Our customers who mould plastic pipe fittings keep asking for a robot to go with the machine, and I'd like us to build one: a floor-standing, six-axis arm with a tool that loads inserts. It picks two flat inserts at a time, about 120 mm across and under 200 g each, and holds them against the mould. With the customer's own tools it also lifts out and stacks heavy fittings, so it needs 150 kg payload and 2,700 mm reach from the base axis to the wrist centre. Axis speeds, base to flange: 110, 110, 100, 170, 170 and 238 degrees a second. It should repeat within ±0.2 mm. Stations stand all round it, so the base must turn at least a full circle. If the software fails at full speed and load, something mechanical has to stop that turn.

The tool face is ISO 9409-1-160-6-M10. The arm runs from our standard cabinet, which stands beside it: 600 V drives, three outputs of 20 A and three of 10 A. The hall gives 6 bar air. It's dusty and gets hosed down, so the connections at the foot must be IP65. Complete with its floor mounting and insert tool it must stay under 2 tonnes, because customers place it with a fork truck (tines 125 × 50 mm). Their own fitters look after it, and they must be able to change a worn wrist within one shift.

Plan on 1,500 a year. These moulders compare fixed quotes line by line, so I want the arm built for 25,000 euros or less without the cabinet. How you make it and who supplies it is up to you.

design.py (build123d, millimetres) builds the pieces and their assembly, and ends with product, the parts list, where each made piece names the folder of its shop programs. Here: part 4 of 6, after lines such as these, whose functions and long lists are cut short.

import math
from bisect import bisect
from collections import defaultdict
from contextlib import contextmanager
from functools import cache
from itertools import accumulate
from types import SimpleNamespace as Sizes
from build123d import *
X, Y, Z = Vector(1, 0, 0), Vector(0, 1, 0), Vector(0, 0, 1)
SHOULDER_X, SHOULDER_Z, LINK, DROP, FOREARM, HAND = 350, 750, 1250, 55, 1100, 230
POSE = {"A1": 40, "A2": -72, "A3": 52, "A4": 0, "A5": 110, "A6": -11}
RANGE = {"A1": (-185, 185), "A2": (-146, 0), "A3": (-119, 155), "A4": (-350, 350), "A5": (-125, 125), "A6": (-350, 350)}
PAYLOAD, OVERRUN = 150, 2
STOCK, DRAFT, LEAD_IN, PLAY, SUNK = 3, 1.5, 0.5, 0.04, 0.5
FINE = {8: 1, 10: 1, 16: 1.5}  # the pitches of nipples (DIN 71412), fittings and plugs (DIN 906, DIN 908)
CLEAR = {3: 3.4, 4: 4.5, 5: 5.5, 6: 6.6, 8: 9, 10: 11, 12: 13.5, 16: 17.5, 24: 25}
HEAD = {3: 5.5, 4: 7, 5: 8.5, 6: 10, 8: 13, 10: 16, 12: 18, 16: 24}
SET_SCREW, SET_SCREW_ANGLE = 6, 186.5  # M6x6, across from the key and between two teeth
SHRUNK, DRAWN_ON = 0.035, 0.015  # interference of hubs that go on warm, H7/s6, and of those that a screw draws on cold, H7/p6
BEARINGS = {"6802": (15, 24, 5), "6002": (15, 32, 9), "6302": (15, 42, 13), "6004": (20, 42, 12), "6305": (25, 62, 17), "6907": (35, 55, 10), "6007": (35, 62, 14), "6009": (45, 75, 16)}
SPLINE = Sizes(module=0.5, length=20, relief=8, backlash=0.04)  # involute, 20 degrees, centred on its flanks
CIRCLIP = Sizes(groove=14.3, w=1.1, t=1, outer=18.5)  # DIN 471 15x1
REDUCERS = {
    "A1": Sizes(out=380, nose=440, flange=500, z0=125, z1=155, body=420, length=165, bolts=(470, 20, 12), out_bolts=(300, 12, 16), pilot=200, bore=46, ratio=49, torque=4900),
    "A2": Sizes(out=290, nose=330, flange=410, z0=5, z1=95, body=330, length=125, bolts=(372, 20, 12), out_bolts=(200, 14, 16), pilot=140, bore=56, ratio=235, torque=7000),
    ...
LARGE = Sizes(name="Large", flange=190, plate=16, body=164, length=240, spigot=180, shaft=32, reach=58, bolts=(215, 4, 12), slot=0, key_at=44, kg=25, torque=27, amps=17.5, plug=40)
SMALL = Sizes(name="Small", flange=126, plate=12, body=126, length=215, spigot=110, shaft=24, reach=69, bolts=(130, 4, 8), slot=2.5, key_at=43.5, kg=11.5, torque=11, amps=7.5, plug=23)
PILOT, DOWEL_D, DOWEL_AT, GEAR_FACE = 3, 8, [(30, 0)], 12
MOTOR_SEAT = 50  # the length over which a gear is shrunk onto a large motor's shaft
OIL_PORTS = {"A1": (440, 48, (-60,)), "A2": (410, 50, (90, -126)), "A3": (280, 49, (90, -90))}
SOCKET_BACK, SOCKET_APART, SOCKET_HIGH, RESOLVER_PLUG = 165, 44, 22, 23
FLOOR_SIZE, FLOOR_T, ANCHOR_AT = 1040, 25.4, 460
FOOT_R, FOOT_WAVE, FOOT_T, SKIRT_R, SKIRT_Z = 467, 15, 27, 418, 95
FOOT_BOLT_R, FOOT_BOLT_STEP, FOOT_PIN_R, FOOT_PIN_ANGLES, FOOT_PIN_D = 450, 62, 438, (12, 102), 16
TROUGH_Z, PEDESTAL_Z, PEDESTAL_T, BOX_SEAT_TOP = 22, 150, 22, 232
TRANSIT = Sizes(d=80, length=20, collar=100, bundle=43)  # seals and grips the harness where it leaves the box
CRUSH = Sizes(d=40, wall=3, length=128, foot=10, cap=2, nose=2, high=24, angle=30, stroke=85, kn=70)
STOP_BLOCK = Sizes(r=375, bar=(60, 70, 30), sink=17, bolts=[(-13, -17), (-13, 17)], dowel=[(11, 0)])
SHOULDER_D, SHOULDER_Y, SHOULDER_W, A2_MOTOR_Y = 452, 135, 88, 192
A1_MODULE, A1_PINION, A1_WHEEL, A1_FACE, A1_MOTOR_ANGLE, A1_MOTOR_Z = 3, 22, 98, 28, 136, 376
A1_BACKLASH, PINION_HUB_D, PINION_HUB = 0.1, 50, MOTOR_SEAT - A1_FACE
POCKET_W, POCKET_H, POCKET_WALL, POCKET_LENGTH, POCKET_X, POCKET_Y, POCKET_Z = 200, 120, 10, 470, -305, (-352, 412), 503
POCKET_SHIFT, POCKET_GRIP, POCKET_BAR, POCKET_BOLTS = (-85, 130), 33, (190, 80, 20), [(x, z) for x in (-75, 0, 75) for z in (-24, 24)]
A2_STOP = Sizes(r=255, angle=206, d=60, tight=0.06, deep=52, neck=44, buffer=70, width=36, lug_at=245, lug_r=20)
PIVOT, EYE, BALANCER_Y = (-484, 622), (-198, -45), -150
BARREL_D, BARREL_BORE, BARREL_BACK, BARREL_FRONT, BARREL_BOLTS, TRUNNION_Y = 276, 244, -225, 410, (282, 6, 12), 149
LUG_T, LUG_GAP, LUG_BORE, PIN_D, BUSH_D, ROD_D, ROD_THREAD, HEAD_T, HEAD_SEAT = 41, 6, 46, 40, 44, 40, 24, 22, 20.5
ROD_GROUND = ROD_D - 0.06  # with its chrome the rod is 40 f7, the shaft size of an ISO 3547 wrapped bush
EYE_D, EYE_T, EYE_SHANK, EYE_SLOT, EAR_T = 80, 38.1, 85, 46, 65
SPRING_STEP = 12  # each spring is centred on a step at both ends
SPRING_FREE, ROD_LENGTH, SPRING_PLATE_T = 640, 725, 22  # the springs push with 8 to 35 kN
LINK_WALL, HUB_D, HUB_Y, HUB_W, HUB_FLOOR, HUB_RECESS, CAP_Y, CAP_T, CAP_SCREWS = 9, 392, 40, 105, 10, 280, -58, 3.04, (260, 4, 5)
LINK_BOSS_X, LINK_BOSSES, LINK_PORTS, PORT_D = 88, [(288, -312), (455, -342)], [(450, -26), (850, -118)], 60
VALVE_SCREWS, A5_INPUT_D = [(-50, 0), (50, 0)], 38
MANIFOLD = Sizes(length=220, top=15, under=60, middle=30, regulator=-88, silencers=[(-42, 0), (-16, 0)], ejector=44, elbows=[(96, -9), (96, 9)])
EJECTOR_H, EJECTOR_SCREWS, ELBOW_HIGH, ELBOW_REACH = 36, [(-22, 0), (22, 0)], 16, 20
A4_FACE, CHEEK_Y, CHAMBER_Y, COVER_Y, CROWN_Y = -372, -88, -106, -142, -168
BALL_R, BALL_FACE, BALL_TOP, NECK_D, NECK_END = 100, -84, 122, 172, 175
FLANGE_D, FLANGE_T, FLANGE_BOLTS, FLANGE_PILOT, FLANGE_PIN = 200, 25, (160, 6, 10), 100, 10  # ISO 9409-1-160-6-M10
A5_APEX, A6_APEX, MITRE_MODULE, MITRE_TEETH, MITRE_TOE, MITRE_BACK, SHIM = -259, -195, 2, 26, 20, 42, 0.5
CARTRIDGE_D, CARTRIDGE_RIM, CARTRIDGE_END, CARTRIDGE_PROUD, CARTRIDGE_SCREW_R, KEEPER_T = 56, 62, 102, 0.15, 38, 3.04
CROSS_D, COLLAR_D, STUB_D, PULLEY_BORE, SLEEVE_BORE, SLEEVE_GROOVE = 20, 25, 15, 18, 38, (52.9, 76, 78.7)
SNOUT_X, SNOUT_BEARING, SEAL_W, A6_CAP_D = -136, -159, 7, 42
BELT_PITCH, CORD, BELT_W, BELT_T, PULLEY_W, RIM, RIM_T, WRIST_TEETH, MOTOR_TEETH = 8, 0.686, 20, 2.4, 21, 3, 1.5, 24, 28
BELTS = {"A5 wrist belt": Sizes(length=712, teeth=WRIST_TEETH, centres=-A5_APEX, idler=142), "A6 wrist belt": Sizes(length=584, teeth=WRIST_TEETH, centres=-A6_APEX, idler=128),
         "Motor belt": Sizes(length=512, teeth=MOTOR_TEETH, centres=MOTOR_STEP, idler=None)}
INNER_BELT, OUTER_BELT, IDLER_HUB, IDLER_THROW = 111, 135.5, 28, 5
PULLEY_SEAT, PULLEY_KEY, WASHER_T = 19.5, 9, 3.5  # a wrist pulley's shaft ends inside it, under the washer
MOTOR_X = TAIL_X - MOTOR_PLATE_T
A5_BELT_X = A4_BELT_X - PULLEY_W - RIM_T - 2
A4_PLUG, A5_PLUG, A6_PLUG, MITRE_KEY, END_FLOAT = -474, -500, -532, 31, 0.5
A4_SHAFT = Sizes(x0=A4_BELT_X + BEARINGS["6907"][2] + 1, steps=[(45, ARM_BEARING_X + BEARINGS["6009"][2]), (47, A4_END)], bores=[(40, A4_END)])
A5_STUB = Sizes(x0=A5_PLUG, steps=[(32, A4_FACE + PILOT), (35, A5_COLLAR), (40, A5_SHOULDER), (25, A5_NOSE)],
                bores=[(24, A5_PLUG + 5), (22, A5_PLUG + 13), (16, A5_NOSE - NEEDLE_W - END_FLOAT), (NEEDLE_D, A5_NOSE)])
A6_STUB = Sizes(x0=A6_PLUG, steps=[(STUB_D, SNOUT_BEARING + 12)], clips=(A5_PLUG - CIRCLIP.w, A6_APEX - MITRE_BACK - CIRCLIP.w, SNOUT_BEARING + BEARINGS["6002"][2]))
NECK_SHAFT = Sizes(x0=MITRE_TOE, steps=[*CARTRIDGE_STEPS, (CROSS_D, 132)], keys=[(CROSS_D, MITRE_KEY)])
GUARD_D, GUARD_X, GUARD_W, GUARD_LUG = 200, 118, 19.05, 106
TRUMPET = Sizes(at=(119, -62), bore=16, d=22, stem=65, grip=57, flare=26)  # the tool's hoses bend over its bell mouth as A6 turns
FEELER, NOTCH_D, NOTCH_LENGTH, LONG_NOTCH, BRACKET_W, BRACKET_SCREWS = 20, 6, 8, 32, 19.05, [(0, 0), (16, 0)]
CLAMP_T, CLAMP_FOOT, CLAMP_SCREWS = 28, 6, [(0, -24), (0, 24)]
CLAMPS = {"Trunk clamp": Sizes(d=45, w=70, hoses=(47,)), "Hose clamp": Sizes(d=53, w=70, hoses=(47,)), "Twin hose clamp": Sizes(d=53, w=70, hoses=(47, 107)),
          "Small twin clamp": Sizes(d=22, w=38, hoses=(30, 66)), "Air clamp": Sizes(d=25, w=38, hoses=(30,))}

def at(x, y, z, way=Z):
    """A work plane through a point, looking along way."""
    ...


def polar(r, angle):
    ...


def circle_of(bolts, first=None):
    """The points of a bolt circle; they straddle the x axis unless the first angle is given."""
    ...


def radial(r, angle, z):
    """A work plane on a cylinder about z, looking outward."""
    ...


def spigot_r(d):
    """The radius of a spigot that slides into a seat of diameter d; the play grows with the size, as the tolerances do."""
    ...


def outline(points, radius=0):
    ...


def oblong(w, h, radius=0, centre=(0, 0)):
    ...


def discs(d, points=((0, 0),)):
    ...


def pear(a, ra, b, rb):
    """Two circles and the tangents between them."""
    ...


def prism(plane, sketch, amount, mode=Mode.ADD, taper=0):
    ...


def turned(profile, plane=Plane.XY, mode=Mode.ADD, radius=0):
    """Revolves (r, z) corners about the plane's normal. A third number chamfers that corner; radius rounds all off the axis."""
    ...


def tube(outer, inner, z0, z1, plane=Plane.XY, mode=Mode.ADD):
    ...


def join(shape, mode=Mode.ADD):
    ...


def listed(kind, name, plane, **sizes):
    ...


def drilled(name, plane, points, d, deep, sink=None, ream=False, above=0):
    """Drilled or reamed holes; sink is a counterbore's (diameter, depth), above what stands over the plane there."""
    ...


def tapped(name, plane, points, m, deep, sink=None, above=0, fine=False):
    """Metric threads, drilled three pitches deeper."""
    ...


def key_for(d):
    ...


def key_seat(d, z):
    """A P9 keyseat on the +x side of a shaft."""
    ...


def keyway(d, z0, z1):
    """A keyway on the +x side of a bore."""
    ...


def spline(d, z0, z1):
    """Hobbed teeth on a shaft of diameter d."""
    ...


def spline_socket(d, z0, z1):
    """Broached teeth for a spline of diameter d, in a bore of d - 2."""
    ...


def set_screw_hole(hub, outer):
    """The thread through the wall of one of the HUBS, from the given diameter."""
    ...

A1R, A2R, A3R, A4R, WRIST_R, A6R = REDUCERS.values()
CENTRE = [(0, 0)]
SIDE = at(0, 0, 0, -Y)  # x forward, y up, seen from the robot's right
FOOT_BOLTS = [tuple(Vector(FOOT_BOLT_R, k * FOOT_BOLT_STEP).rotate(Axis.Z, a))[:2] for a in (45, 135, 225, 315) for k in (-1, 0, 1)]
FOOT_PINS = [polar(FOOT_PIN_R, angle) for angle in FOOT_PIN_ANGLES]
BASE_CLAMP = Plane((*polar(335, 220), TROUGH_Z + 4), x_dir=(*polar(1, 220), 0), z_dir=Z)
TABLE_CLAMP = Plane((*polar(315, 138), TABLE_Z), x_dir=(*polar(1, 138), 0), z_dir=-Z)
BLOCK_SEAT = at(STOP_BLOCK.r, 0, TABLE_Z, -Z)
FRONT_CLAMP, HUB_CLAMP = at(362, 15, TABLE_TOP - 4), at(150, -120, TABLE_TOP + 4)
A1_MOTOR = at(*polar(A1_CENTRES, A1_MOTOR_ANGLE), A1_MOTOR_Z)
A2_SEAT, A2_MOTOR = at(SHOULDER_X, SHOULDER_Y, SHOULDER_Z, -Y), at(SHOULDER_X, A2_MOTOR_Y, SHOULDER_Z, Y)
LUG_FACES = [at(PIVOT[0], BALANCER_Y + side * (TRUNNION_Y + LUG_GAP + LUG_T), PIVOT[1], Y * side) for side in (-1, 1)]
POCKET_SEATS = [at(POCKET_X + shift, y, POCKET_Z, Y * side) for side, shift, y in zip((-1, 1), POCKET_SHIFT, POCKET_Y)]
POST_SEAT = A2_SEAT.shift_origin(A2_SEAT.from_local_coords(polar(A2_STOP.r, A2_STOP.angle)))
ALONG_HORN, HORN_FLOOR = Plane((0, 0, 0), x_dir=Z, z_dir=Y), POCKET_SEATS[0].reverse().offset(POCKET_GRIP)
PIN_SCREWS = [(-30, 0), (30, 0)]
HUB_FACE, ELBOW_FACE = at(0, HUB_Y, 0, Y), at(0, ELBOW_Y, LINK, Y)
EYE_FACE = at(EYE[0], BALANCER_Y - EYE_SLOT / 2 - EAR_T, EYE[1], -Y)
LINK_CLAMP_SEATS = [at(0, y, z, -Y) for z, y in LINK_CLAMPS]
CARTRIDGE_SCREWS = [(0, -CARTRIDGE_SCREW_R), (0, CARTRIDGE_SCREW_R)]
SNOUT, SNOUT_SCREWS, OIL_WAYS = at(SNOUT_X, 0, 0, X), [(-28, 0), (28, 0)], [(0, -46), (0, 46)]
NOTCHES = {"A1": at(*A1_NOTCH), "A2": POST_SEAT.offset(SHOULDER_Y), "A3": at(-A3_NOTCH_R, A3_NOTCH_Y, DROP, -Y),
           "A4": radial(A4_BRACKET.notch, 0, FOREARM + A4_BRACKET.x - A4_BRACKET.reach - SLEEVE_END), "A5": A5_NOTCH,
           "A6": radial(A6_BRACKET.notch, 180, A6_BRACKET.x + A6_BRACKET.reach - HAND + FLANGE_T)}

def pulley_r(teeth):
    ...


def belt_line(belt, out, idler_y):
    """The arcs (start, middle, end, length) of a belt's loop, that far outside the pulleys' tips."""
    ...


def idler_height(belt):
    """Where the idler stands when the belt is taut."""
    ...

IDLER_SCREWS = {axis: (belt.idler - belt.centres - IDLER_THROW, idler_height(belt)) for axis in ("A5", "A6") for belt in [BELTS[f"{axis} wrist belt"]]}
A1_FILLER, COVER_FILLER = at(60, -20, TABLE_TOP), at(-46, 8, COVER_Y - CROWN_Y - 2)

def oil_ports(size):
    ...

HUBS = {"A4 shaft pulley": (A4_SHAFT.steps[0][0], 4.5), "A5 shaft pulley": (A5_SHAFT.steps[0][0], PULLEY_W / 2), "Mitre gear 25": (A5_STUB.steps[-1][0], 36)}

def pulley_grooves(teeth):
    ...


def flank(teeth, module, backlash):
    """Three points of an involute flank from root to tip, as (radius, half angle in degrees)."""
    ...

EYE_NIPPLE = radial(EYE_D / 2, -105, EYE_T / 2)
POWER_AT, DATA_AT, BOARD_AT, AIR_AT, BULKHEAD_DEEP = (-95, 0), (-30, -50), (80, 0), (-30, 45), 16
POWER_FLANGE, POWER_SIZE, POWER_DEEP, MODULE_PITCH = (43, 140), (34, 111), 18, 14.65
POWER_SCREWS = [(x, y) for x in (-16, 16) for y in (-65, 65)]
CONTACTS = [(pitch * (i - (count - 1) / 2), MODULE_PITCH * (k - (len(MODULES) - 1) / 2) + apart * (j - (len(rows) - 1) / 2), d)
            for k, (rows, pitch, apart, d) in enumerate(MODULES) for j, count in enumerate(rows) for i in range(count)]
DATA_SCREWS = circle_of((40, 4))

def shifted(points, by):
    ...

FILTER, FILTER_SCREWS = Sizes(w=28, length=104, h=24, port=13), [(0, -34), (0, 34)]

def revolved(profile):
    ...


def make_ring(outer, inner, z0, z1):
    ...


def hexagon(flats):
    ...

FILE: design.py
def make_shaft_seal(d, seat, w=SEAL_W):
    """DIN 3760 A, its back at z = 0 and its lip toward the oil."""
    r, out = d / 2, seat / 2 + 0.1
    return revolved([(r + 0.5, 0), (out, 0), (out, w, 0.3), (out - 1.2, w), (out - 1.2, 1.5), (r + 1.5, 1.5), (r + 1.2, w - 1), (r, w - 1), (r, w - 2)])


def make_seal_cap(seat):
    r = seat / 2 + 0.1
    return revolved([(0, 0), (r, 0), (r, -SEAL_W, 0.3), (r - 2, -SEAL_W), (r - 2, -2), (0, -2)])


def make_sleeve_o_ring():
    """52x2, drawn a little into the bore that it seals."""
    d, z0, z1 = SLEEVE_GROOVE
    with BuildPart() as part:
        turned([(d / 2 - 0.1, z0 + 0.2), (CARTRIDGE_D / 2 + 0.25, z0 + 0.2), (CARTRIDGE_D / 2 + 0.25, z1 - 0.2), (d / 2 - 0.1, z1 - 0.2)], radius=0.9)
    return part.part


def make_circlip():
    """Its plier lugs are left off"""
    with BuildPart() as part:
        prism(at(0, 0, (CIRCLIP.w - CIRCLIP.t) / 2), discs(CIRCLIP.outer) - discs(CIRCLIP.groove) - oblong(10, 2, centre=(-8, 0)), CIRCLIP.t)
    return part.part


def make_tensioner_hub():
    """Turned about its screw by a hexagon key, and clamped by that screw."""
    foot, centre = -CHAMBER_Y - INNER_BELT, at(IDLER_THROW, 0, 0)
    with BuildPart() as part:
        tube(20, 0, foot, 0)
        tube(IDLER_HUB, 0, 0, PULLEY_W, centre)
        tube(IDLER_HUB + 6, 0, 4, PULLEY_W - 4, centre)
        drilled("screw", at(0, 0, PULLEY_W), CENTRE, 8.4, PULLEY_W - foot + 1, sink=(14, 10))
        prism(at(IDLER_THROW + 8.5, 0, PULLEY_W), Rot(0, 0, 30) * hexagon(5), -6, Mode.SUBTRACT)
    return part.part


def make_tensioner_roller():
    """Toothed, and as large as the pulleys, so that the belt is never bent backward."""
    r, tips = IDLER_HUB / 2 + 0.03, pulley_r(WRIST_TEETH)
    with BuildPart() as part:
        turned([(r, 0), (tips, 0, LEAD_IN), (tips, PULLEY_W, LEAD_IN), (r, PULLEY_W), (r, PULLEY_W - 3.97), (r + 3, PULLEY_W - 3.97), (r + 3, 3.97), (r, 3.97)])
        extrude(pulley_grooves(WRIST_TEETH), PULLEY_W, dir=Z, mode=Mode.SUBTRACT)
    return part.part


def make_mitre_gear(bore):
    """A hardened catalogue mitre gear, its apex at the origin. It is shrunk on, and a shim behind it sets the mesh. Its Zerol teeth are drawn straight"""
    m, cone = MITRE_MODULE, MITRE_MODULE * MITRE_TEETH / math.sqrt(2)
    r, toe, root = bore / 2 - 0.012, 0.72, Vector(cone - 1.25 * m, cone + 1.25 * m) / math.sqrt(2)
    side = [(polar(r, a)[0] - cone, polar(r, a)[1]) for r, a in flank(2 * cone / m, m, 0.15)]
    side.insert(0, (-1.6 * m, side[0][1]))
    shape = side + [(h, -w) for h, w in side[::-1]]
    with BuildPart() as tooth:
        loft([Plane((X + Z).normalized() * cone * f, x_dir=X - Z, z_dir=X + Z) * outline([(h * f, w * f) for h, w in shape]) for f in (toe, 1)], ruled=True)
    with BuildPart() as part:
        turned([(r, root.Y * toe), (root.X * toe, root.Y * toe), (root.X + 0.2, root.Y + 0.2), (19, root.Y + 4), (19, MITRE_BACK - 2),
                (bore / 2 + 3, MITRE_BACK - 2), (bore / 2 + 3, MITRE_BACK - SHIM), (r, MITRE_BACK - SHIM)])
        with PolarLocations(0, MITRE_TEETH):
            add(tooth.part)
        if f"Mitre gear {bore}" in HUBS:
            set_screw_hole(f"Mitre gear {bore}", 38)
        else:
            keyway(bore, 15, MITRE_BACK)
    return part.part


def make_belt(name):
    """Teeth left off"""
    belt = BELTS[name]
    with BuildPart() as part:
        with BuildSketch(at(0, 0, (PULLEY_W - BELT_W) / 2)):
            for out, mode in ((BELT_T, Mode.ADD), (0, Mode.SUBTRACT)):
                arcs = belt_line(belt, out, idler_height(belt))
                with BuildLine():
                    for before, arc in zip(arcs[-1:] + arcs, arcs):
                        Line(before[2], arc[0])
                        ThreePointArc(*arc[:3])
                make_face(mode=mode)
        extrude(amount=BELT_W)
    return part.part


# The spigots of motors and reducers are drawn under their nominal sizes by the whole play of their seats
# ---- Servomotors: the flange face at z = 0, the shaft toward +z. Inside, from the front: bearing, winding, brake, bearing, resolver
def motor_stations(m):
    return Sizes(room=m.body - 30, rotor=m.body / 2 - 6, bearing=2 * m.shaft + 8, winding=(-0.56 * m.length, -28), brake=(-0.74 * m.length, -0.6 * m.length),
                 bearings=(-20, -0.85 * m.length), resolver=(-m.length + 8, -0.87 * m.length))


def socket_plane(m, side):
    return at(m.body / 2 + SOCKET_HIGH, side * SOCKET_APART / 2, -SOCKET_BACK, X)


def make_motor_housing(m):
    s, corners = motor_stations(m), circle_of(m.bolts)
    with BuildPart() as part:
        for z0, z1, size in ((-m.plate, -0.2 * m.length, m.body), (-0.2 * m.length, -0.58 * m.length, m.body - 5), (-0.58 * m.length, -m.length + 24, m.body)):
            prism(at(0, 0, z0), oblong(size, size, 16), z1 - z0)
        for x, y in corners:
            prism(at(0, 0, -m.plate), pear((x, y), HEAD[m.bolts[2]] / 2 + 4, (2 * x, 2 * y), m.body / 3), -m.length, Mode.SUBTRACT)
        prism(Plane.XY, oblong(m.flange, m.flange, m.flange / 10), -m.plate)
        tube(2 * spigot_r(m.spigot), 0, -1, 4)
        turned([(0, -m.length), (0.33 * m.body, -m.length, 5), (0.36 * m.body, -m.length + 25), (0, -m.length + 25)])
        tube(s.room, 0, s.brake[0] - 2, s.winding[1] + 4, mode=Mode.SUBTRACT)
        tube(s.bearing, 0, s.resolver[0], s.bearings[0] + 16, mode=Mode.SUBTRACT)
        tube(m.shaft + 0.1, 0, -10, 5, mode=Mode.SUBTRACT)
        with BuildSketch():
            with Locations(*corners):
                SlotOverall(CLEAR[m.bolts[2]] + 2 * m.slot, CLEAR[m.bolts[2]], rotation=90) if m.slot else Circle(CLEAR[m.bolts[2]] / 2)
        extrude(amount=-m.plate, mode=Mode.SUBTRACT)
        for side, plug in ((-1, RESOLVER_PLUG), (1, m.plug)):
            tube(plug + 3, 0, -SOCKET_HIGH - 1, 0, socket_plane(m, side))  # resolver and power sockets
    return part.part


def make_motor_rotor(m, splined=False):
    s, r = motor_stations(m), m.shaft / 2
    shoulder = m.reach - SPLINE.length - END_FLOAT
    tip = [(r, shoulder), (STUB_D / 2, shoulder), (STUB_D / 2, m.reach, 1)] if splined else [(r, m.reach, LEAD_IN)]
    with BuildPart() as part:
        turned([(0, s.resolver[0] + 1), (r, s.resolver[0] + 1), (r, s.winding[0] + 12), (s.rotor / 2, s.winding[0] + 12), (s.rotor / 2, s.winding[1] - 12),
                (r + 3, s.winding[1] - 12), (r + 3, s.bearings[0] - 0.1), (r, s.bearings[0] - 0.1), *tip, (0, m.reach)])
        if splined:
            spline(STUB_D, shoulder, m.reach)
        else:
            key_seat(m.shaft, m.key_at)
            if m is SMALL:
                tube(m.shaft + 6, 0, 6, A5_BELT_X - RIM_T - MOTOR_X)  # collar for the pulley
    return part.part


def make_motor_winding(m):
    s = motor_stations(m)
    (z0, z1), r0, r1 = s.winding, s.rotor / 2 + 0.8, s.room / 2
    return revolved([(r0, z0 + 12), (r0 + 3, z0 + 12), (r0 + 3, z0, 3), (r1 - 5, z0, 3), (r1 - 5, z0 + 12), (r1, z0 + 12),
                     (r1, z1 - 12), (r1 - 5, z1 - 12), (r1 - 5, z1, 3), (r0 + 3, z1, 3), (r0 + 3, z1 - 12), (r0, z1 - 12)])


def make_motor_brake(m):
    return make_ring(motor_stations(m).room, m.shaft + 1, *motor_stations(m).brake)


def make_motor_bearing(m):
    return make_ring(motor_stations(m).bearing, m.shaft + 0.06, 0, 16)


def make_motor_resolver(m):
    return make_ring(motor_stations(m).bearing, m.shaft + 1, *motor_stations(m).resolver)


# ---- Cycloidal reducers. The large ones show pins, discs and cranks with the discs drawn centred
# All run in oil. The motors' own shaft seals close the rooms of A1 and A2
def reducer_stations(r):
    if r.length < 100:
        return Sizes(bearings=r.races, width=r.race[2], inner=r.race[0] / 2, outer=r.race[1] / 2, seal=r.out / 2 + 5, front=3)
    return Sizes(bearings=(22, r.length - 37), width=18, inner=r.out / 2 - 14, outer=r.out / 2 + 4, seal=r.out / 2 + 10, front=5,
                 disc=(r.length - 77) / 2, cranks=circle_of((0.52 * r.out, 3), 0), crank=0.12 * r.out, posts=circle_of((0.56 * r.out, 3)), post=0.2 * r.out)


def make_reducer_case(r):
    s, large = reducer_stations(r), r.length > 100
    bore = [(s.outer, r.length), (s.outer, s.bearings[0]), (r.out / 2 + 0.5, s.bearings[0])] if large else [(r.out / 2 + 0.5, r.length)]
    nose = [(r.nose / 2, r.z0), (r.nose / 2, s.front)] if r.z0 > s.front else []
    body = spigot_r(r.body)
    gland = [(body, r.z1 + 2), (body - 2, r.z1 + 2), (body - 2, r.z1 + 5.4), (body, r.z1 + 5.4)]
    with BuildPart() as part:
        turned([(r.flange / 2, r.z0, 1), (r.flange / 2, r.z1), (body, r.z1), *gland, (body, r.length, 1), *bore,
                (r.out / 2 + 0.5, s.front + 8), (s.seal, s.front + 8), (s.seal, s.front), *nose[::-1]])
        if large:
            tube(2 * s.outer + 2, r.out - 8, 40, s.bearings[1])
            prism(at(0, 0, 40), discs(10, circle_of((r.out - 8, 30))), s.bearings[1] - 40)
            for port in oil_ports(next(size for size in OIL_PORTS if REDUCERS[size] is r)):
                deep = math.hypot(port.origin.X, port.origin.Y) - s.outer
                turned([(0, 2), (12.5, 2), (12.5, 0), (8, 0), (8, -9), (5, -9), (5, -deep), (0, -deep)], port, Mode.SUBTRACT)
                listed("hole", "oil plug", port, points=CENTRE, sink=None, thread=(16, 9, FINE[16]))
        else:
            for z in s.bearings:
                tube(2 * s.outer, 0, z, z + s.width, mode=Mode.SUBTRACT)
        if r is A4R:
            tube(2 * s.seal, 0, r.length - 8, r.length, mode=Mode.SUBTRACT)
        drilled("case bolts", at(0, 0, r.z0, -Z), circle_of(r.bolts), CLEAR[r.bolts[2]], r.z1 - r.z0 + 1, sink=(20, 14) if r is A2R else None)
    return part.part


A4_SEALS, A4_CRANK = (2, A4R.length - 2 - SEAL_W), (28, 44)


def make_reducer_output(r):
    s, face = reducer_stations(r), at(0, 0, 0, -Z)
    front = [(spigot_r(r.pilot), -PILOT, LEAD_IN), (spigot_r(r.pilot), 0), (r.out / 2, 0, LEAD_IN)]
    with BuildPart() as part:
        if r.length > 100:
            turned([(0, -PILOT), *front, (r.out / 2, s.bearings[0] - 0.03), (s.inner - 0.03, s.bearings[0] - 0.03), (s.inner - 0.03, 40), (0, 40)])
            prism(at(0, 0, 40), discs(s.post, s.posts), 2 * s.disc)
            prism(at(0, 0, s.bearings[1]), discs(2 * s.inner - 0.06) - discs(r.bore) - discs(s.crank, s.cranks), 20)
            tube(2 * s.inner + 8, 2 * s.inner - 8, s.bearings[1] + 18.03, s.bearings[1] + 20)
            drilled("dowel", at(0, 0, -PILOT, -Z), DOWEL_AT, DOWEL_D, 14)
        else:
            turned([(r.bore / 2 + PLAY, -PILOT), *front, (r.out / 2, r.length - 2), (r.bore / 2 + PLAY, r.length - 2)])
            for z in s.bearings:
                tube(r.out + 2, 2 * s.inner - 0.06, z - 0.03, z + s.width + 0.03, mode=Mode.SUBTRACT)
            drilled("dowels", face, r.dowels, DOWEL_D, 11)
        if r is A6R:
            tube(A6_CAP_D, 0, -PILOT, SEAL_W - PILOT, mode=Mode.SUBTRACT)  # seat of the end cap, which the tool flange shuts in
        if r is A4R:
            drilled("through bolts", face, circle_of(r.out_bolts), CLEAR[r.out_bolts[2]], r.length)
            drilled("oil ways", face, OIL_WAYS, 6, 44)
            for x, y in OIL_WAYS:
                tube(5, 0, 0, 30, at(x, y, 40, Vector(x, y).normalized()), Mode.SUBTRACT)
            for z in A4_SEALS:
                tube(55, 0, z, z + SEAL_W, mode=Mode.SUBTRACT)
            tube(A4R.bore + 9, 0, A4_CRANK[0] - PLAY, A4_CRANK[1] + PLAY, mode=Mode.SUBTRACT)
        else:
            tapped("output bolts", face, circle_of(r.out_bolts), r.out_bolts[2], 1.5 * r.out_bolts[2] + 4)
    return part.part


def make_reducer_bearing(r):
    s = reducer_stations(r)
    return make_ring(2 * s.outer, 2 * s.inner, 0, s.width)


def make_reducer_seal(r):
    s = reducer_stations(r)
    return revolved([(r.out / 2 + 1, s.front), (s.seal, s.front), (s.seal, s.front + 8), (s.seal - 1.5, s.front + 8), (s.seal - 1.5, s.front + 2),
                     (r.out / 2 + 2, s.front + 2), (r.out / 2 + 1.5, s.front + 6), (r.out / 2, s.front + 6), (r.out / 2, s.front + 5)])


def make_o_ring(r):
    with BuildPart() as part:
        Torus(r.body / 2 - 1, 1.25)
    return part.part


def make_grease_shield(r, d):
    """Closes a reducer's input side round a shaft of diameter d."""
    return make_ring(2 * reducer_stations(r).outer, d + 0.2, r.length - 2, r.length)


def make_a3_shield():
    """Closes the A3 reducer toward the belts, with a seat for the seal on the input gear's stem."""
    r, z = reducer_stations(A3R).outer, A3R.length
    return revolved([(16, z - 2), (r, z - 2), (r, z), (24, z), (24, z + SEAL_W), (20, z + SEAL_W), (20, z), (16, z)])


def make_reducer_disc(r):
    s = reducer_stations(r)
    with BuildPart() as part:
        prism(at(0, 0, 0.5), discs(r.out - 19) - discs(14, circle_of((r.out - 12, 29))) - discs(r.bore + 12) - discs(s.crank, s.cranks) - discs(s.post + 6, s.posts), s.disc - 1)
    return part.part


def make_reducer_crank(r, pinion):
    s = reducer_stations(r)
    gear, z = 0.26 * r.out - pinion / 2 - 0.3, r.length - 15
    return revolved([(0, 40), (s.crank / 2, 40), (s.crank / 2, z), (min(gear, 0.22 * r.out), z), (min(gear, 0.22 * r.out), z + GEAR_FACE), (0, z + GEAR_FACE)])


A1_WHEEL_Z = A1_MOTOR_Z - LARGE.reach - PEDESTAL_Z


def make_a1_input():
    with BuildPart() as part:
        turned([(0, 41), (A1R.bore / 2 - 0.04, 41), (A1R.bore / 2 - 0.04, A1_WHEEL_Z), (LARGE.shaft / 2, A1_WHEEL_Z), (LARGE.shaft / 2, A1_WHEEL_Z + A1_FACE, LEAD_IN), (0, A1_WHEEL_Z + A1_FACE)])
        tube(A1R.bore + 8, 0, 120, reducer_stations(A1R).bearings[1] - 0.05)
        key_seat(LARGE.shaft, A1_WHEEL_Z + A1_FACE / 2)
    return part.part


def spur_gear(teeth, bore, hub=0):
    """A1's input stage runs at 13.8 m/s, and comes ground from the reducer's maker, as the input gears of A2 and A3 do. A hub lies below z = 0."""
    root, points = A1_MODULE * (teeth / 2 - 1.25), flank(teeth, A1_MODULE, A1_BACKLASH)
    (low, half), (tip, crest) = points[0], points[2]
    with BuildLine() as tooth:
        for side in (-1, 1):
            ThreePointArc(*[polar(r, side * a) for r, a in points])
            if low > root:
                Line(polar(root, side * half), polar(low, side * half))
        Line(polar(tip, -crest), polar(tip, crest))
        Line(polar(root, half), polar(root, 360 / teeth - half))
    with BuildPart() as part:
        with BuildSketch():
            make_face([edge.rotate(Axis.Z, 360 * k / teeth) for k in range(teeth) for edge in tooth.edges()])
        extrude(amount=A1_FACE)
        if hub:
            turned([(0, -hub), (PINION_HUB_D / 2, -hub, LEAD_IN), (PINION_HUB_D / 2, 0), (0, 0)])
        r = bore / 2
        turned([(0, -hub), (r + LEAD_IN, -hub), (r, LEAD_IN - hub), (r, A1_FACE - LEAD_IN), (r + LEAD_IN, A1_FACE), (0, A1_FACE)], mode=Mode.SUBTRACT)
        keyway(LARGE.shaft, -hub, A1_FACE)
    return part.part


def make_a1_pinion():
    """Shrunk onto the motor's shaft, over its key."""
    return spur_gear(A1_PINION, LARGE.shaft - SHRUNK, PINION_HUB)


def make_a1_wheel():
    """Shrunk on, 0.05 tight."""
    gear = spur_gear(A1_WHEEL, LARGE.shaft - 0.05)
    with BuildPart() as part:
        join(gear)
        drilled("oil holes", at(0, 0, A1_FACE), circle_of((180, 8)), 25, A1_FACE + 1)
    return part.part


def make_input_gear(stem):
    """A reducer's input gear, shrunk onto the motor's shaft over its key; z = 0 is the motor's flange."""
    r, tip = (LARGE.shaft - SHRUNK) / 2, LARGE.reach
    with BuildPart() as part:
        turned([(r, tip - MOTOR_SEAT, LEAD_IN), (24, tip - MOTOR_SEAT), (24, tip + 4), (14, tip + 4), (14, tip + stem), (0, tip + stem), (0, tip), (r, tip)])
        keyway(LARGE.shaft, tip - MOTOR_SEAT, tip)
    return part.part


def make_a4_input():
    r, d, bore, back, tip = A4R.bore / 2, A4_SHAFT.bores[0][0] + 2, A5_STUB.steps[0][0] / 2 + 1, A4R.length - 1.9, A4_FACE - A4_PLUG
    with BuildPart() as part:
        turned([(bore, 2), (r, 2), (r, back), (r + 7, back), (r + 7, back + 3), (d / 2, back + 3), (d / 2, tip, 1.5), (bore, tip)])
        tube(A4R.bore + 8, A4R.bore - 2, *A4_CRANK)
        spline(d, tip - SPLINE.length, tip)
    return part.part


def make_a5_input():
    seat, r = -CHEEK_Y - INNER_BELT, WRIST_R.bore / 2
    with BuildPart() as part:
        turned([(13, seat - PULLEY_W), (A5_INPUT_D / 2, seat - PULLEY_W, LEAD_IN), (A5_INPUT_D / 2, seat + RIM_T), (r, seat + RIM_T), (r, 51.1), (r + 3, 51.1), (r + 3, 53), (11, 53),
                (11, seat - PULLEY_W + 20), (13, seat - PULLEY_W + 20)])
        key_seat(A5_INPUT_D, seat - 10)
    return part.part


def make_a6_input():
    tip, r, socket = HAND - FLANGE_T - NECK_SHAFT.steps[-1][1], A6R.bore / 2, CROSS_D / 2 - 1
    floor, mouth, front = tip - 2, tip + SPLINE.length, SEAL_W - PILOT + 2  # it ends short of the cap that closes the output's bore
    with BuildPart() as part:
        turned([(0, front), (r, front), (r, 51.1), (r + 3, 51.1), (r + 3, 55), (17, 55), (17, mouth), (socket, mouth, 1.5), (socket, floor), (0, floor)])
        spline_socket(CROSS_D, floor, mouth)
    return part.part


def make_hose_clamp(name):
    """Its hinged strap is drawn shut, as one with the foot"""
    size = CLAMPS[name]
    high = size.hoses[-1] + size.w / 2
    with BuildPart() as part:
        prism(Plane.XZ.offset(-CLAMP_T / 2), oblong(size.w, high + 30, 0.3 * size.w, (0, high / 2 - 15)), CLAMP_T)
        split(bisect_by=Plane.XY)
        prism(Plane.XY, oblong(40, 70, 8), CLAMP_FOOT)
        prism(Plane.XZ.offset(-CLAMP_T / 2), discs(size.d, [(0, z) for z in size.hoses]), CLAMP_T, Mode.SUBTRACT)
        prism(Plane.XY, discs(CLEAR[8], CLAMP_SCREWS), CLAMP_FOOT, Mode.SUBTRACT)
    return part.part


def make_hose_block():
    with BuildPart() as part:
        prism(Plane.XY, oblong(40, 70, 8) - discs(CLEAR[8], CLAMP_SCREWS), CLAMP_FOOT)
        prism(at(0, 0, CLAMP_FOOT), oblong(38, CLAMP_T, 4), 34)
    return part.part


def make_hose_trumpet():
    t, r = TRUMPET, TRUMPET.bore / 2
    with BuildPart() as part:
        with BuildSketch(Plane.XZ):
            with BuildLine():
                Polyline((r, 0), (r, -t.stem), (t.d / 2 - 0.5, -t.stem), (t.d / 2 + 0.05, -GUARD_W), (t.d / 2 + 0.05, 0), (t.d / 2 + 3, 0), (r + t.flare, t.flare - 3), (r + t.flare, t.flare))
                RadiusArc((r, 0), (r + t.flare, t.flare), t.flare)
            make_face()
        revolve(axis=Axis.Z)
    return part.part


def make_plug():
    with BuildPart() as part:
        turned([(0, -7), (8, -7), (8, 0), (12, 0), (12, 3, 0.8), (0, 3)])
        prism(at(0, 0, 3), hexagon(8), -6, Mode.SUBTRACT)
    return part.part


def make_taper_plug():
    """DIN 906; it seals in its thread."""
    with BuildPart() as part:
        turned([(0, -10), (8, -10, 0.8), (8, -1), (0, -1)])
        prism(at(0, 0, -1), hexagon(8), -5, Mode.SUBTRACT)
    return part.part


def make_grease_nipple():
    """DIN 71412 A."""
    with BuildPart() as part:
        turned([(1, -6), (4, -6), (4, 2), (2.4, 6), (2.4, 7), (3.25, 8.5), (2, 11), (1, 11)])
        prism(Plane.XY, hexagon(9) - discs(2), 3.5)
    return part.part


def make_eye_bush():
    with BuildPart() as part:
        tube(BUSH_D + 0.08, PIN_D + 0.02, 0, 40)
        tube(5, 0, -EYE_D / 2 + 10, 0, EYE_NIPPLE, Mode.SUBTRACT)
    return part.part


def make_gauge_cartridge():
    """Its feeler has 5 mm of stroke and is drawn withdrawn, as one with the body"""
    return revolved([(0, 2 - FEELER), (1.5, 3.5 - FEELER), (1.5, -7), (4, -7), (4, 0), (7, 0), (7, 7), (5.5, 7), (5.5, 16, 1), (0, 16)])


def make_notch_pin(length):
    """The notch runs along x, across the feeler's way."""
    r = (NOTCH_D + 0.02) / 2
    with BuildPart() as part:
        turned([(0, -length), (r, -length, LEAD_IN), (r, 0), (0, 0)])
        prism(at(-NOTCH_D, 0, 0, X), outline([(-2.5, 1), (0, -1.5), (2.5, 1)]), 2 * NOTCH_D, Mode.SUBTRACT)
    return part.part


def make_a5_buffer():
    """A wedge on a steel back, whose flanks meet the swing housing's neck."""
    slope, neck = 180 - RANGE["A5"][1] - OVERRUN, NECK_D / 2 - 4
    cos, sin = polar(1, slope)
    half = [(24, 0), *[(w, -SNOUT_X - (neck + w * cos) / sin) for w in (24, 6)]]
    with BuildPart() as part:
        prism(at(-38, 0, 0, X), outline(half + [(-w, z) for w, z in half[::-1]]), 76)
        tube(2 * spigot_r(BEARINGS["6002"][1]), 0, -PILOT, 1)
        drilled("screws", at(0, 0, 32), SNOUT_SCREWS, CLEAR[8], 33, sink=(14, 24))
    return part.part


def make_port_cap():
    r = PORT_D / 2
    return revolved([(0, 0), (r - 2.5, 0), (r - 2.5, -10), (r + 0.5, -10, 1), (r + 0.5, 0), (r + 4, 0), (r + 3, 2), (0, 2)])


def make_box_grommet():
    """A split transit with a sealing way for each cable and the hose; the ways are drawn as one bore"""
    r, bore, top = TRANSIT.d / 2 + 0.3, TRANSIT.bundle / 2, TRANSIT.length + 3
    return revolved([(bore, 0, 1), (r, 0, 1), (r, TRANSIT.length), (r + 5, TRANSIT.length), (r + 5, top, 1), (bore, top, 1)])


def make_box_breather():
    """Lets condensate out through a sintered filter, which is left off"""
    with BuildPart() as part:
        turned([(0, -7), (8, -7), (8, 0), (0, 0)])
        prism(Plane.XY, hexagon(19), 8)
        tube(4, 0, -7, 8, mode=Mode.SUBTRACT)
    return part.part

def make_air_bulkhead():
    with BuildPart() as part:
        turned([(3.5, -BULKHEAD_DEEP), (8, -BULKHEAD_DEEP, 0.8), (8, 0), (9, 0), (9, 22, 1), (3.5, 22)])
        prism(Plane.XY, hexagon(22) - discs(7), 6)
    return part.part


def make_a1_buffer():
    """An aluminium tube between a tapped foot and a cap with a soft nose."""
    r, cap = CRUSH.d / 2, CRUSH.length - CRUSH.nose
    with BuildPart() as part:
        turned([(0, 0), (r, 0, 4), (r, cap, 1), (8, cap), (8, CRUSH.length, 1), (0, CRUSH.length)])
        tube(CRUSH.d - 2 * CRUSH.wall, 0, CRUSH.foot, cap - CRUSH.cap, mode=Mode.SUBTRACT)
        tapped("buffer screw", at(0, 0, 0, -Z), CENTRE, 8, CRUSH.foot)
    return part.part


def make_rod_boot():
    folds = [p for z in range(12, 72, 12) for p in ((24, z), (33, z + 6))]
    return revolved([(ROD_GROUND / 2, -8), (BUSH_D / 2 + 0.4, -8, LEAD_IN), (BUSH_D / 2 + 0.4, 0), (35, 0), (35, 6), *folds, (23, 74), (ROD_GROUND / 2, 74), (21, 66), (21, 4)])


def make_hose_fitting():
    return revolved([(2.5, -9), (5, -9), (5, 0), (8, 0), (8, 18, 1), (2.5, 18)])


def make_motor_socket():
    w, h = POWER_SIZE
    with BuildPart() as part:
        prism(Plane.XY, oblong(*POWER_FLANGE, 4) - discs(CLEAR[4], POWER_SCREWS), 5)
        prism(Plane.XY, oblong(w + 9, h + 9, 4), 28)
        prism(Plane.XY, oblong(w, h, 4), -POWER_DEEP)
        prism(at(0, 0, 28), oblong(w, h, 3), -16, Mode.SUBTRACT)
        for x, y, d in CONTACTS:
            tube(d, 0, 12, 24, at(x, y, 0))
    return part.part


def make_data_socket():
    with BuildPart() as part:
        prism(Plane.XY, oblong(38, 38, 4) - discs(CLEAR[4], DATA_SCREWS), 5)
        turned([(0, -12), (11.5, -12), (11.5, 24), (9.5, 24), (9.5, 10), (0, 10)])
    return part.part


VALVE_PORTS, GAUGE_PORT = at(0, MANIFOLD.under, MANIFOLD.middle, Y), radial(20, 65, 28)


def make_valve_block():
    """Four valves on a manifold, whose inner passages are left off"""
    m = MANIFOLD
    with BuildPart() as part:
        prism(Plane.XY, oblong(m.length - 40, m.under + 15, 4, (0, (m.under - 15) / 2)) - discs(CLEAR[6], VALVE_SCREWS), 10)
        prism(at(0, (m.top + m.under) / 2, 10), oblong(m.length, m.under - m.top, 3), 2 * (m.middle - 10))
        for x in (-54, -18, 18, 54):
            prism(at(x, m.top + 14, 2 * m.middle - 10), oblong(26, 46, 3), 16)
        tapped("regulator", VALVE_PORTS, [(m.regulator, 0)], 16, 12, fine=True)
        tapped("ports", VALVE_PORTS, m.silencers + m.elbows, 10, 11, fine=True)
        tapped("ejector screws", VALVE_PORTS, shifted(EJECTOR_SCREWS, (m.ejector, 0)), 5, 12)
    return part.part


def make_pressure_regulator():
    with BuildPart() as part:
        turned([(0, -10), (8, -10, 0.8), (8, 0), (14, 0), (14, 6), (22, 6, 2), (22, 44, 4), (11, 44), (11, 50), (16, 50), (16, 68, 2), (0, 68)])
        prism(at(0, 0, 50), discs(5, circle_of((34, 10))), 18, Mode.SUBTRACT)
        tube(24, 0, 0, 5, GAUGE_PORT, Mode.SUBTRACT)
        tapped("gauge", GAUGE_PORT, CENTRE, 10, 11, fine=True)
    return part.part


def make_pressure_gauge():
    return revolved([(0, -9), (5, -9, LEAD_IN), (5, 0), (8, 0), (8, 5), (20, 5, 2), (20, 20, 1), (17, 20), (17, 18), (0, 18)])


def make_silencer():
    with BuildPart() as part:
        turned([(0, -9), (5, -9, LEAD_IN), (5, 0), (8, 0), (8, 26), (6, 34), (0, 34)])
        prism(Plane.XY, hexagon(17), 8)
    return part.part


def make_vacuum_ejector():
    with BuildPart() as part:
        prism(Plane.XY, oblong(60, 38, 4) - discs(CLEAR[5], EJECTOR_SCREWS), EJECTOR_H)
        prism(at(0, 0, EJECTOR_H), oblong(22, 34, 5), 16, taper=5)
    return part.part


def make_elbow_fitting():
    outlet = at(0, 0, ELBOW_HIGH, X)
    with BuildPart() as part:
        turned([(0, -9), (5, -9, LEAD_IN), (5, 0), (6.5, 0), (6.5, ELBOW_HIGH), (0, ELBOW_HIGH)])
        prism(Plane.XY, hexagon(14), 6)
        turned([(0, -8), (7.5, -8, 3), (7.5, ELBOW_REACH, 1), (0, ELBOW_REACH)], outlet)
        tube(5, 0, -9, ELBOW_HIGH, mode=Mode.SUBTRACT)
        tube(6, 0, -3, ELBOW_REACH, outlet, Mode.SUBTRACT)
    return part.part


def make_vacuum_filter():
    """A bar with the filter's bowl at one end and an angled non-return valve at the other."""
    end = -FILTER.length / 2
    with BuildPart() as part:
        prism(at(-FILTER.w / 2, 0, 0, X), outline([(end, 0), (-end, 0), (-end, FILTER.h), (end + 20, FILTER.h), (end + 20, 50), (end + 40, 50), (end + 40, 65), (end, 65)], 2), FILTER.w)
        turned([(0, 0), (13, 0), (13, 8), (11.5, 8), (11.5, 36, 3), (0, 36)], at(0, 32, FILTER.h))
        tapped("filter screws", at(0, 0, 0, -Z), FILTER_SCREWS, 5, 12)
    return part.part


F0 = Pos(0, 0, FLOOR_T) * Rot(0, 0, -90 - POSE["A1"])
F1 = F0 * Rot(0, 0, POSE["A1"])
F2 = F1 * Pos(SHOULDER_X, 0, SHOULDER_Z) * Rot(0, POSE["A2"] + 90, 0)
F3 = F2 * Pos(0, 0, LINK) * Rot(0, POSE["A3"] - 90, 0) * Pos(0, 0, -DROP)
F4 = F3 * Pos(FOREARM, 0, 0) * Rot(POSE["A4"], 0, 0)
F5 = F4 * Rot(0, POSE["A5"], 0)
F6 = F5 * at(HAND, 0, 0, X).location * Rot(0, 0, POSE["A6"])
STRETCH = (F1.inverse() * F2 * Pos(EYE[0], 0, EYE[1])).position - Vector(PIVOT[0], 0, PIVOT[1])
BARREL = F1 * at(PIVOT[0], BALANCER_Y, PIVOT[1], STRETCH.normalized()).location
ROD_Z = STRETCH.length - EYE_SHANK - ROD_LENGTH
SPRING_FITTED = BARREL_FRONT - STOCK - ROD_Z
FLIP = Rot(180, 0, 0)
HALF_TOOTH = Rot(0, 0, 180 / MITRE_TEETH)


# ======== Where each copy sits, what it moves with, and how it gets there
# Cap screws are of class 12.9, and those of the reducers are tightened by torque on degreased faces.
# Screws and the rod eye go in with threadlocker; motor flanges, reducer outputs, covers, the box and its lid on liquid gasket; neither is drawn or listed
PLACES, BODIES, JOINS, STEPS, THREADS, MOTORS = defaultdict(list), defaultdict(list), [], [[]], {}, {}


def on(frame, plane, z=0):
    return frame * plane.location * Pos(0, 0, z)


def up(z):
    return Pos(0, 0, z)


def point(place, x=0, y=0, z=0):
    return [round(v, 3) for v in (place * Pos(x, y, z)).position]


def way(place, direction=Z):
    return [round(v, 6) for v in (place * Pos(direction)).position - place.position]


def copy(piece, body, place):
    PLACES[piece].append(place)
    BODIES[body].append(f"{piece}-{len(PLACES[piece])}")
    return BODIES[body][-1]


def step(names, place=None, travel=0, **more):
    """One step of the order: the copies come along the place's z, from below if travel is negative."""
    STEPS[-1].append({"put": names, **({"from": way(place, Z * math.copysign(1, travel)), "travel": abs(travel)} if travel else {}), **more})


def put(piece, body, place, travel=0, pressed=None, **more):
    name = copy(piece, body, place)
    step([name], place, travel, **more)
    if pressed:
        JOINS.append([name, pressed, "press"])
    return name


def screws(piece, body, place, points=CENTRE):
    names = [copy(piece, body, place * Pos(*p)) for p in points]
    step(names, place, int(piece.rpartition("x")[2]) + 5)
    return names


@contextmanager
def group(name, place, travel, **more):
    """What is put inside is built on the bench first."""
    STEPS.append([])
    yield
    steps = STEPS.pop()
    STEPS[-1].append({"group": name, "steps": steps})
    step(["@" + name], place, travel, **more)


def fit_key(shaft_name, body, place, d, z, **more):
    key = key_for(d)
    return put(key.name, body, on(place, radial(d / 2 - key.sunk, 0, z)), 0 if more else 20, shaft_name, **more)


def fit_hub(piece, body, place, travel, shrunk_on=None):
    """A hub goes onto its shaft; one that has a set screw gets it on the bench first."""
    if piece not in HUBS:
        return put(piece, body, place, travel, shrunk_on)
    bore, z = HUBS[piece]
    with group(f"{piece} {len(PLACES[piece]) + 1} with screw", place, travel):
        put(piece, body, place, 0, shrunk_on)
        put("Set screw", body, on(place, radial(bore / 2 + SET_SCREW, SET_SCREW_ANGLE, z)), 25)


def fit_mitre(bore, body, place, travel, shaft_name):
    """Shim, key and gear go on in the order in which they lie on the shaft."""
    gear, shim = f"Mitre gear {bore}", (f"Shim {bore}", body, place * up(MITRE_BACK - SHIM), travel)
    if travel < 0:
        put(*shim)
    if gear not in HUBS:
        fit_key(shaft_name, body, place, bore, MITRE_KEY)
    fit_hub(gear, body, place, travel, shaft_name)
    if travel > 0:
        put(*shim)


def fit_circlip(line, k, travel):
    put("Circlip", "A6 rotor", line * up(A6_STUB.clips[k]), travel)


def fit_dowels(size, body, output):
    for p in REDUCERS[size].dowels:
        put("Pin 8x20", body, output * Pos(*p, -9.5), -30, f"{size} reducer output-1")


def fit_oil_plugs(size, body, case):
    for port in oil_ports(size):
        put("Oil plug", body, on(case, port), 60)


def fit_bearing(code, place, travel, outer_body, inner_body, *seats):
    """The rings are pressed into the housing and, if it is named too, onto the shaft."""
    rings = [copy(f"Bearing {code} outer", outer_body, place), copy(f"Bearing {code} inner", inner_body, place)]
    step(rings, place, travel)
    JOINS.extend([ring, seat, "press"] for ring, seat in zip(rings, seats))


def fit_reducer(size, place, output, travel, case_body, output_body, *inputs):
    r = REDUCERS[size]
    s = reducer_stations(r)
    names = [copy(f"{size} reducer case", case_body, place), copy(f"{size} reducer output", output_body, output), copy(f"{size} lip seal", case_body, place),
             copy(f"{size} case seal", case_body, place * up(r.z1 + 3.7)), *[copy(f"{size} main bearing", case_body, place * up(z)) for z in s.bearings]]
    if r.length > 100:
        names += [copy(f"{size} cycloid disc", output_body, output * up(40 + k * s.disc)) for k in (0, 1)]
        names += [copy(f"{size} reducer crank", output_body, output * Pos(*p)) for p in s.cranks]
    step(names + [copy(*part) for part in inputs], place, travel)


def fit_motor(axis, m, body, place, hub=None, hub_place=Location(), turn=0):
    """The motor gets its key and its gear or pulley on the bench, and goes in along its shaft."""
    s, rotor, shaft_place = motor_stations(m), f"{axis} rotor", place * Rot(0, 0, turn)
    with group(f"{axis} motor", place, -320):
        names = [copy(f"{m.name} motor housing", body, place), copy(f"{m.name} motor {'rotor' if hub else 'splined rotor'}", rotor, shaft_place)]
        names += [copy(f"{m.name} motor {part}", body, place) for part in ("winding", "brake", "resolver")]
        step(names + [copy(f"{m.name} motor bearing", body, place * up(z)) for z in s.bearings])
        if hub:
            fit_key(names[1], rotor, shaft_place, m.shaft, m.key_at)
            fit_hub(hub, rotor, shaft_place * hub_place, 60 * way(hub_place)[2], names[1])
    seat = place * FLIP * up(m.plate)
    if m.slot:
        step([copy("Washer M8", body, seat * Pos(*p)) for p in circle_of(m.bolts)], seat, 240)
    screws("Screw M8x30" if m.slot else "Screw M12x35", body, seat * up(1.6 if m.slot else 0), circle_of(m.bolts))
    MOTORS[axis] = Sizes(housing=names[0], rotor=names[1], place=place, size=m)


def fit_cartridge(name, body, shaft_piece, sizes, place):
    """A cross shaft with its mitre gear and two bearings in a sleeve; the shaft's body has the given name. Those that lead to the belts are sealed."""
    turned_place, sealed = place * HALF_TOOTH, body == "wrist"
    with group(f"{name} cartridge", place, 180):
        sleeve = put("Bearing sleeve", body, place)
        if sealed:
            put("Sleeve O-ring", body, place, -60)
            put("Seal 25x38", body, place * up(CARTRIDGE_END - 16) * FLIP, -40, sleeve)
        shaft_name = f"{shaft_piece}-1"
        with group(f"{name} shaft", place, 120):
            put(shaft_piece, name, turned_place)
            fit_bearing("6004", place * up(CARTRIDGE_END - 12), 80, body, name, sleeve, shaft_name)
        fit_bearing("6004", place * up(MITRE_BACK), -40, body, name, sleeve, shaft_name)
        for d, z in sizes.keys[1:]:
            fit_key(shaft_name, name, turned_place, d, z)
        fit_mitre(CROSS_D, name, turned_place, -40, shaft_name)
    keeper_seat = place * up(CARTRIDGE_END + CARTRIDGE_PROUD)
    put("Sleeve keeper", body, keeper_seat, 100)
    screws("Button M6x12" if sealed else "Screw M6x16", body, keeper_seat * up(KEEPER_T), CARTRIDGE_SCREWS)


def fit_tensioner(axis, level):
    """The roller goes into the slack belt; its throw takes up 1 mm of belt or more each way."""
    place = on(F4, SIDE) * Pos(*IDLER_SCREWS[axis], level)
    if level > INNER_BELT:
        put("Tensioner post", "wrist", place * up(-CHAMBER_Y - level), 70)
    step([copy("Tensioner hub", "wrist", place), copy("Tensioner roller", f"{axis} idler", place * Pos(IDLER_THROW, 0, 0))], place, 70)
    screws("Screw M8x55" if level > INNER_BELT else "Screw M8x30", "wrist", place * up(PULLEY_W - 10))


def fit_wrist_belt(axis, seat, level, *pulleys):
    """The pulleys are drawn on cold by the threads in their shafts, so that no bearing takes the force. The belt slides on slack, and the washers close it in."""
    for body, place, shaft_name in pulleys:
        fit_hub("Wrist pulley", body, place * up(level), 60, shaft_name)
    put(f"{axis} wrist belt", "wrist", seat * up(level), 60)
    for body, place, _ in pulleys:
        put("Belt washer", body, place * up(level + PULLEY_W), 40)
        screws("Countersunk M6x16", body, place * up(level + PULLEY_W + WASHER_T - SUNK))
    fit_tensioner(axis, level)


def fit_clamp(body, place, piece="Hose clamp", travel=100):
    name = put(piece, body, place, travel)
    screws("Screw M8x16", body, place * up(CLAMP_FOOT), CLAMP_SCREWS)
    return name


def fit_base_and_column():
    put("Floor plate", "base", F0 * up(-FLOOR_T))
    for piece, p in zip(("Round foot pin", "Diamond foot pin"), FOOT_PINS):
        put(piece, "base", F0 * Pos(*p) * Rot(0, 0, sum(FOOT_PIN_ANGLES) / 2 + 90), 60, "Floor plate-1")
    seat = F1 * up(PEDESTAL_Z)
    with group("foot", F0, 200):
        put("Column", "column", F1)
        with group("A1 drive", seat, -120):
            mesh = seat * Rot(0, 0, A1_MOTOR_ANGLE)
            fit_reducer("A1", seat, F0 * up(PEDESTAL_Z), 0, "column", "base", ("A1 input shaft", "A1 input", mesh))
            fit_key("A1 input shaft-1", "A1 input", mesh, LARGE.shaft, A1_WHEEL_Z + A1_FACE / 2)
            put("A1 wheel", "A1 input", mesh * up(A1_WHEEL_Z), 50, "A1 input shaft-1")
        screws("Screw M12x50", "column", seat * up(A1R.z0) * FLIP, circle_of(A1R.bolts))
        fit_oil_plugs("A1", "column", seat)
        fit_clamp("column", on(F1, TABLE_CLAMP), "Trunk clamp")
        block = on(F1, BLOCK_SEAT)
        put("Pin 16x45", "column", block * Pos(*STOP_BLOCK.dowel[0], -15), 40, "Column-1")
        put("Stop block", "column", block * up(STOP_BLOCK.bar[2] / 2), 50)
        screws("Screw M16x30", "column", block * up(STOP_BLOCK.bar[2] - STOP_BLOCK.sink), STOP_BLOCK.bolts)
        with group("base", F0, -300):
            put("Base", "base", F0)
            fit_clamp("base", on(F0, BASE_CLAMP), "Trunk clamp")
            fit_trailing_stop()
        screws("Screw M16x45", "base", F0 * up(PEDESTAL_Z - PEDESTAL_T) * FLIP, circle_of(A1R.out_bolts))
    for corner in (FOOT_BOLTS[k:k + 3] for k in range(0, 12, 3)):
        for piece, z in (("Washer M24", FOOT_T), ("Bolt M24x55", FOOT_T + 4)):
            step([copy(piece, "base", F0 * Pos(*p, z)) for p in corner], path=[[0, 0, 70], way(F0, Vector(corner[1]))])
    fit_motor("A1", LARGE, "column", on(F1, A1_MOTOR) * Rot(0, 0, 90) * FLIP, "A1 pinion", up(LARGE.reach - A1_FACE), 90 - A1_MOTOR_ANGLE + 180 / A1_PINION)
    put("Screw plug", "column", on(F1, A1_FILLER), 30)
    for seat in (FRONT_CLAMP, HUB_CLAMP):
        fit_clamp("column", on(F1, seat), travel=40)


def fit_link_arm():
    hub = on(F2, HUB_FACE)
    case = F1 * at(SHOULDER_X, HUB_Y, SHOULDER_Z, Y).location
    fit_reducer("A2", case, hub, -200, "column", "link arm", ("A2 grease shield", "column", case))
    screws("Screw M12x100", "column", case * up(A2R.z0 + 14) * FLIP, circle_of(A2R.bolts))
    fit_oil_plugs("A2", "column", case)
    post = on(F1, POST_SEAT)
    put("Stop post", "column", post, 80, "Column-1")
    put("A2 buffer", "column", post * up(SHOULDER_Y - HUB_Y), 60, "Stop post-1")
    put("Notch pin", "column", on(F1, NOTCHES["A2"]) * Rot(0, 0, A2_STOP.angle), 20, "Stop post-1")
    fit_motor("A2", LARGE, "column", on(F1, A2_MOTOR) * Rot(0, 180, 0), "A2 input gear")
    put("Pin 8x36", "link arm", hub * Pos(*DOWEL_AT[0], -26), -40, "A2 reducer output-1")
    put("Link arm", "link arm", F2, path=[way(hub, Z * -60), [0, -500, 300]])
    screws("Screw M16x55", "link arm", on(F2, SIDE, -HUB_FLOOR), circle_of(A2R.out_bolts))
    put("Hub cap", "link arm", on(F2, SIDE, -CAP_Y), 260)
    screws("Button M5x10", "link arm", on(F2, SIDE, CAP_T - CAP_Y), circle_of(CAP_SCREWS))
    for seat in LINK_CLAMP_SEATS:
        fit_clamp("link arm", on(F2, seat), "Twin hose clamp", 200)
    for z, y in LINK_PORTS:
        put("Port cap", "link arm", on(F2, at(0, y + 10, z, Y)), 30, "Link arm-1")


def fit_counterbalancer():
    """The head goes on under a press; a split spacer on the rod holds the springs until the pins are in."""
    head, rod, eye = BARREL * up(BARREL_FRONT), BARREL * up(ROD_Z), on(BARREL, Plane((0, 0, STRETCH.length), x_dir=Z, z_dir=Y))
    with group("counterbalancer", BARREL, 0, path=[way(BARREL, Z * -70), [0, 100, 500]]):
        put("Barrel", "barrel", BARREL)
        put("Port cap", "barrel", BARREL * up(BARREL_BACK) * FLIP, 30, "Barrel-1")
        for side in (-1, 1):
            put("Trunnion bush", "barrel", on(BARREL, at(0, side * TRUNNION_Y, 0, Y * side), -20), 40, "Barrel-1")
        with group("piston", BARREL, 700):
            put("Balancer rod", "rod", rod)
            put("Spring plate", "rod", rod, -80)
            put("Rod nut", "rod", rod * up(-SPRING_PLATE_T) * FLIP, 40)
        put("Inner spring", "barrel", rod * up(SPRING_STEP), 800)
        put("Outer spring", "barrel", rod, 800)
        put("Spring seat", "barrel", head * up(-STOCK) * FLIP, -300)
        put("Barrel head", "barrel", head, 250)
        screws("Screw M12x40", "barrel", head * up(HEAD_SEAT), circle_of(BARREL_BOLTS, 0))
        put("Guide bush", "barrel", head * up(-STOCK - 10), 260, "Barrel head-1")
        put("Rod boot", "barrel", head * up(55), 200, "Barrel head-1")
        with group("rod eye", BARREL, 60):
            put("Rod eye", "rod", eye * up(-EYE_T / 2))
            put("Eye bush", "rod", eye * up(-20), 50, "Rod eye-1")
            put("Grease nipple", "rod", on(eye * up(-EYE_T / 2), EYE_NIPPLE), 20)
    for face in LUG_FACES:
        put("Trunnion pin", "column", on(F1, face), 330)
        screws("Screw M6x16", "column", on(F1, face, 4), PIN_SCREWS)
        put("Grease nipple", "column", on(F1, face, 8), 20)
    put("Eye pin", "link arm", on(F2, EYE_FACE), 170, "Link arm-1")


def fit_fork_pockets():
    """The robot is lifted folded, with A2 and A3 at the ends of their ranges, so that its weight lies over the pockets; their front lips bear twice that weight."""
    for seat, pocket, bar in zip(POCKET_SEATS, ("Fork pocket", "Left fork pocket"), ("Pocket nut bar", "Pocket clamp bar")):
        step([copy(pocket, "column", F1 * Pos(POCKET_X, seat.offset(POCKET_W / 2).origin.Y, POCKET_Z))], on(F1, seat), 100)
        step([copy(bar, "column", on(F1, seat, POCKET_WALL + POCKET_BAR[2] / 2))], on(F1, at(0, 0, 0, -X)), POCKET_LENGTH)
    recess = on(F1, HORN_FLOOR)
    step([copy("Screw M16x60", "column", recess * Pos(*p)) for p in POCKET_BOLTS], path=[way(recess, Z * 150), [0, 0, 600]])
    screws("Screw M16x55", "column", on(F1, POCKET_SEATS[1], POCKET_WALL + POCKET_BAR[2]), POCKET_BOLTS)
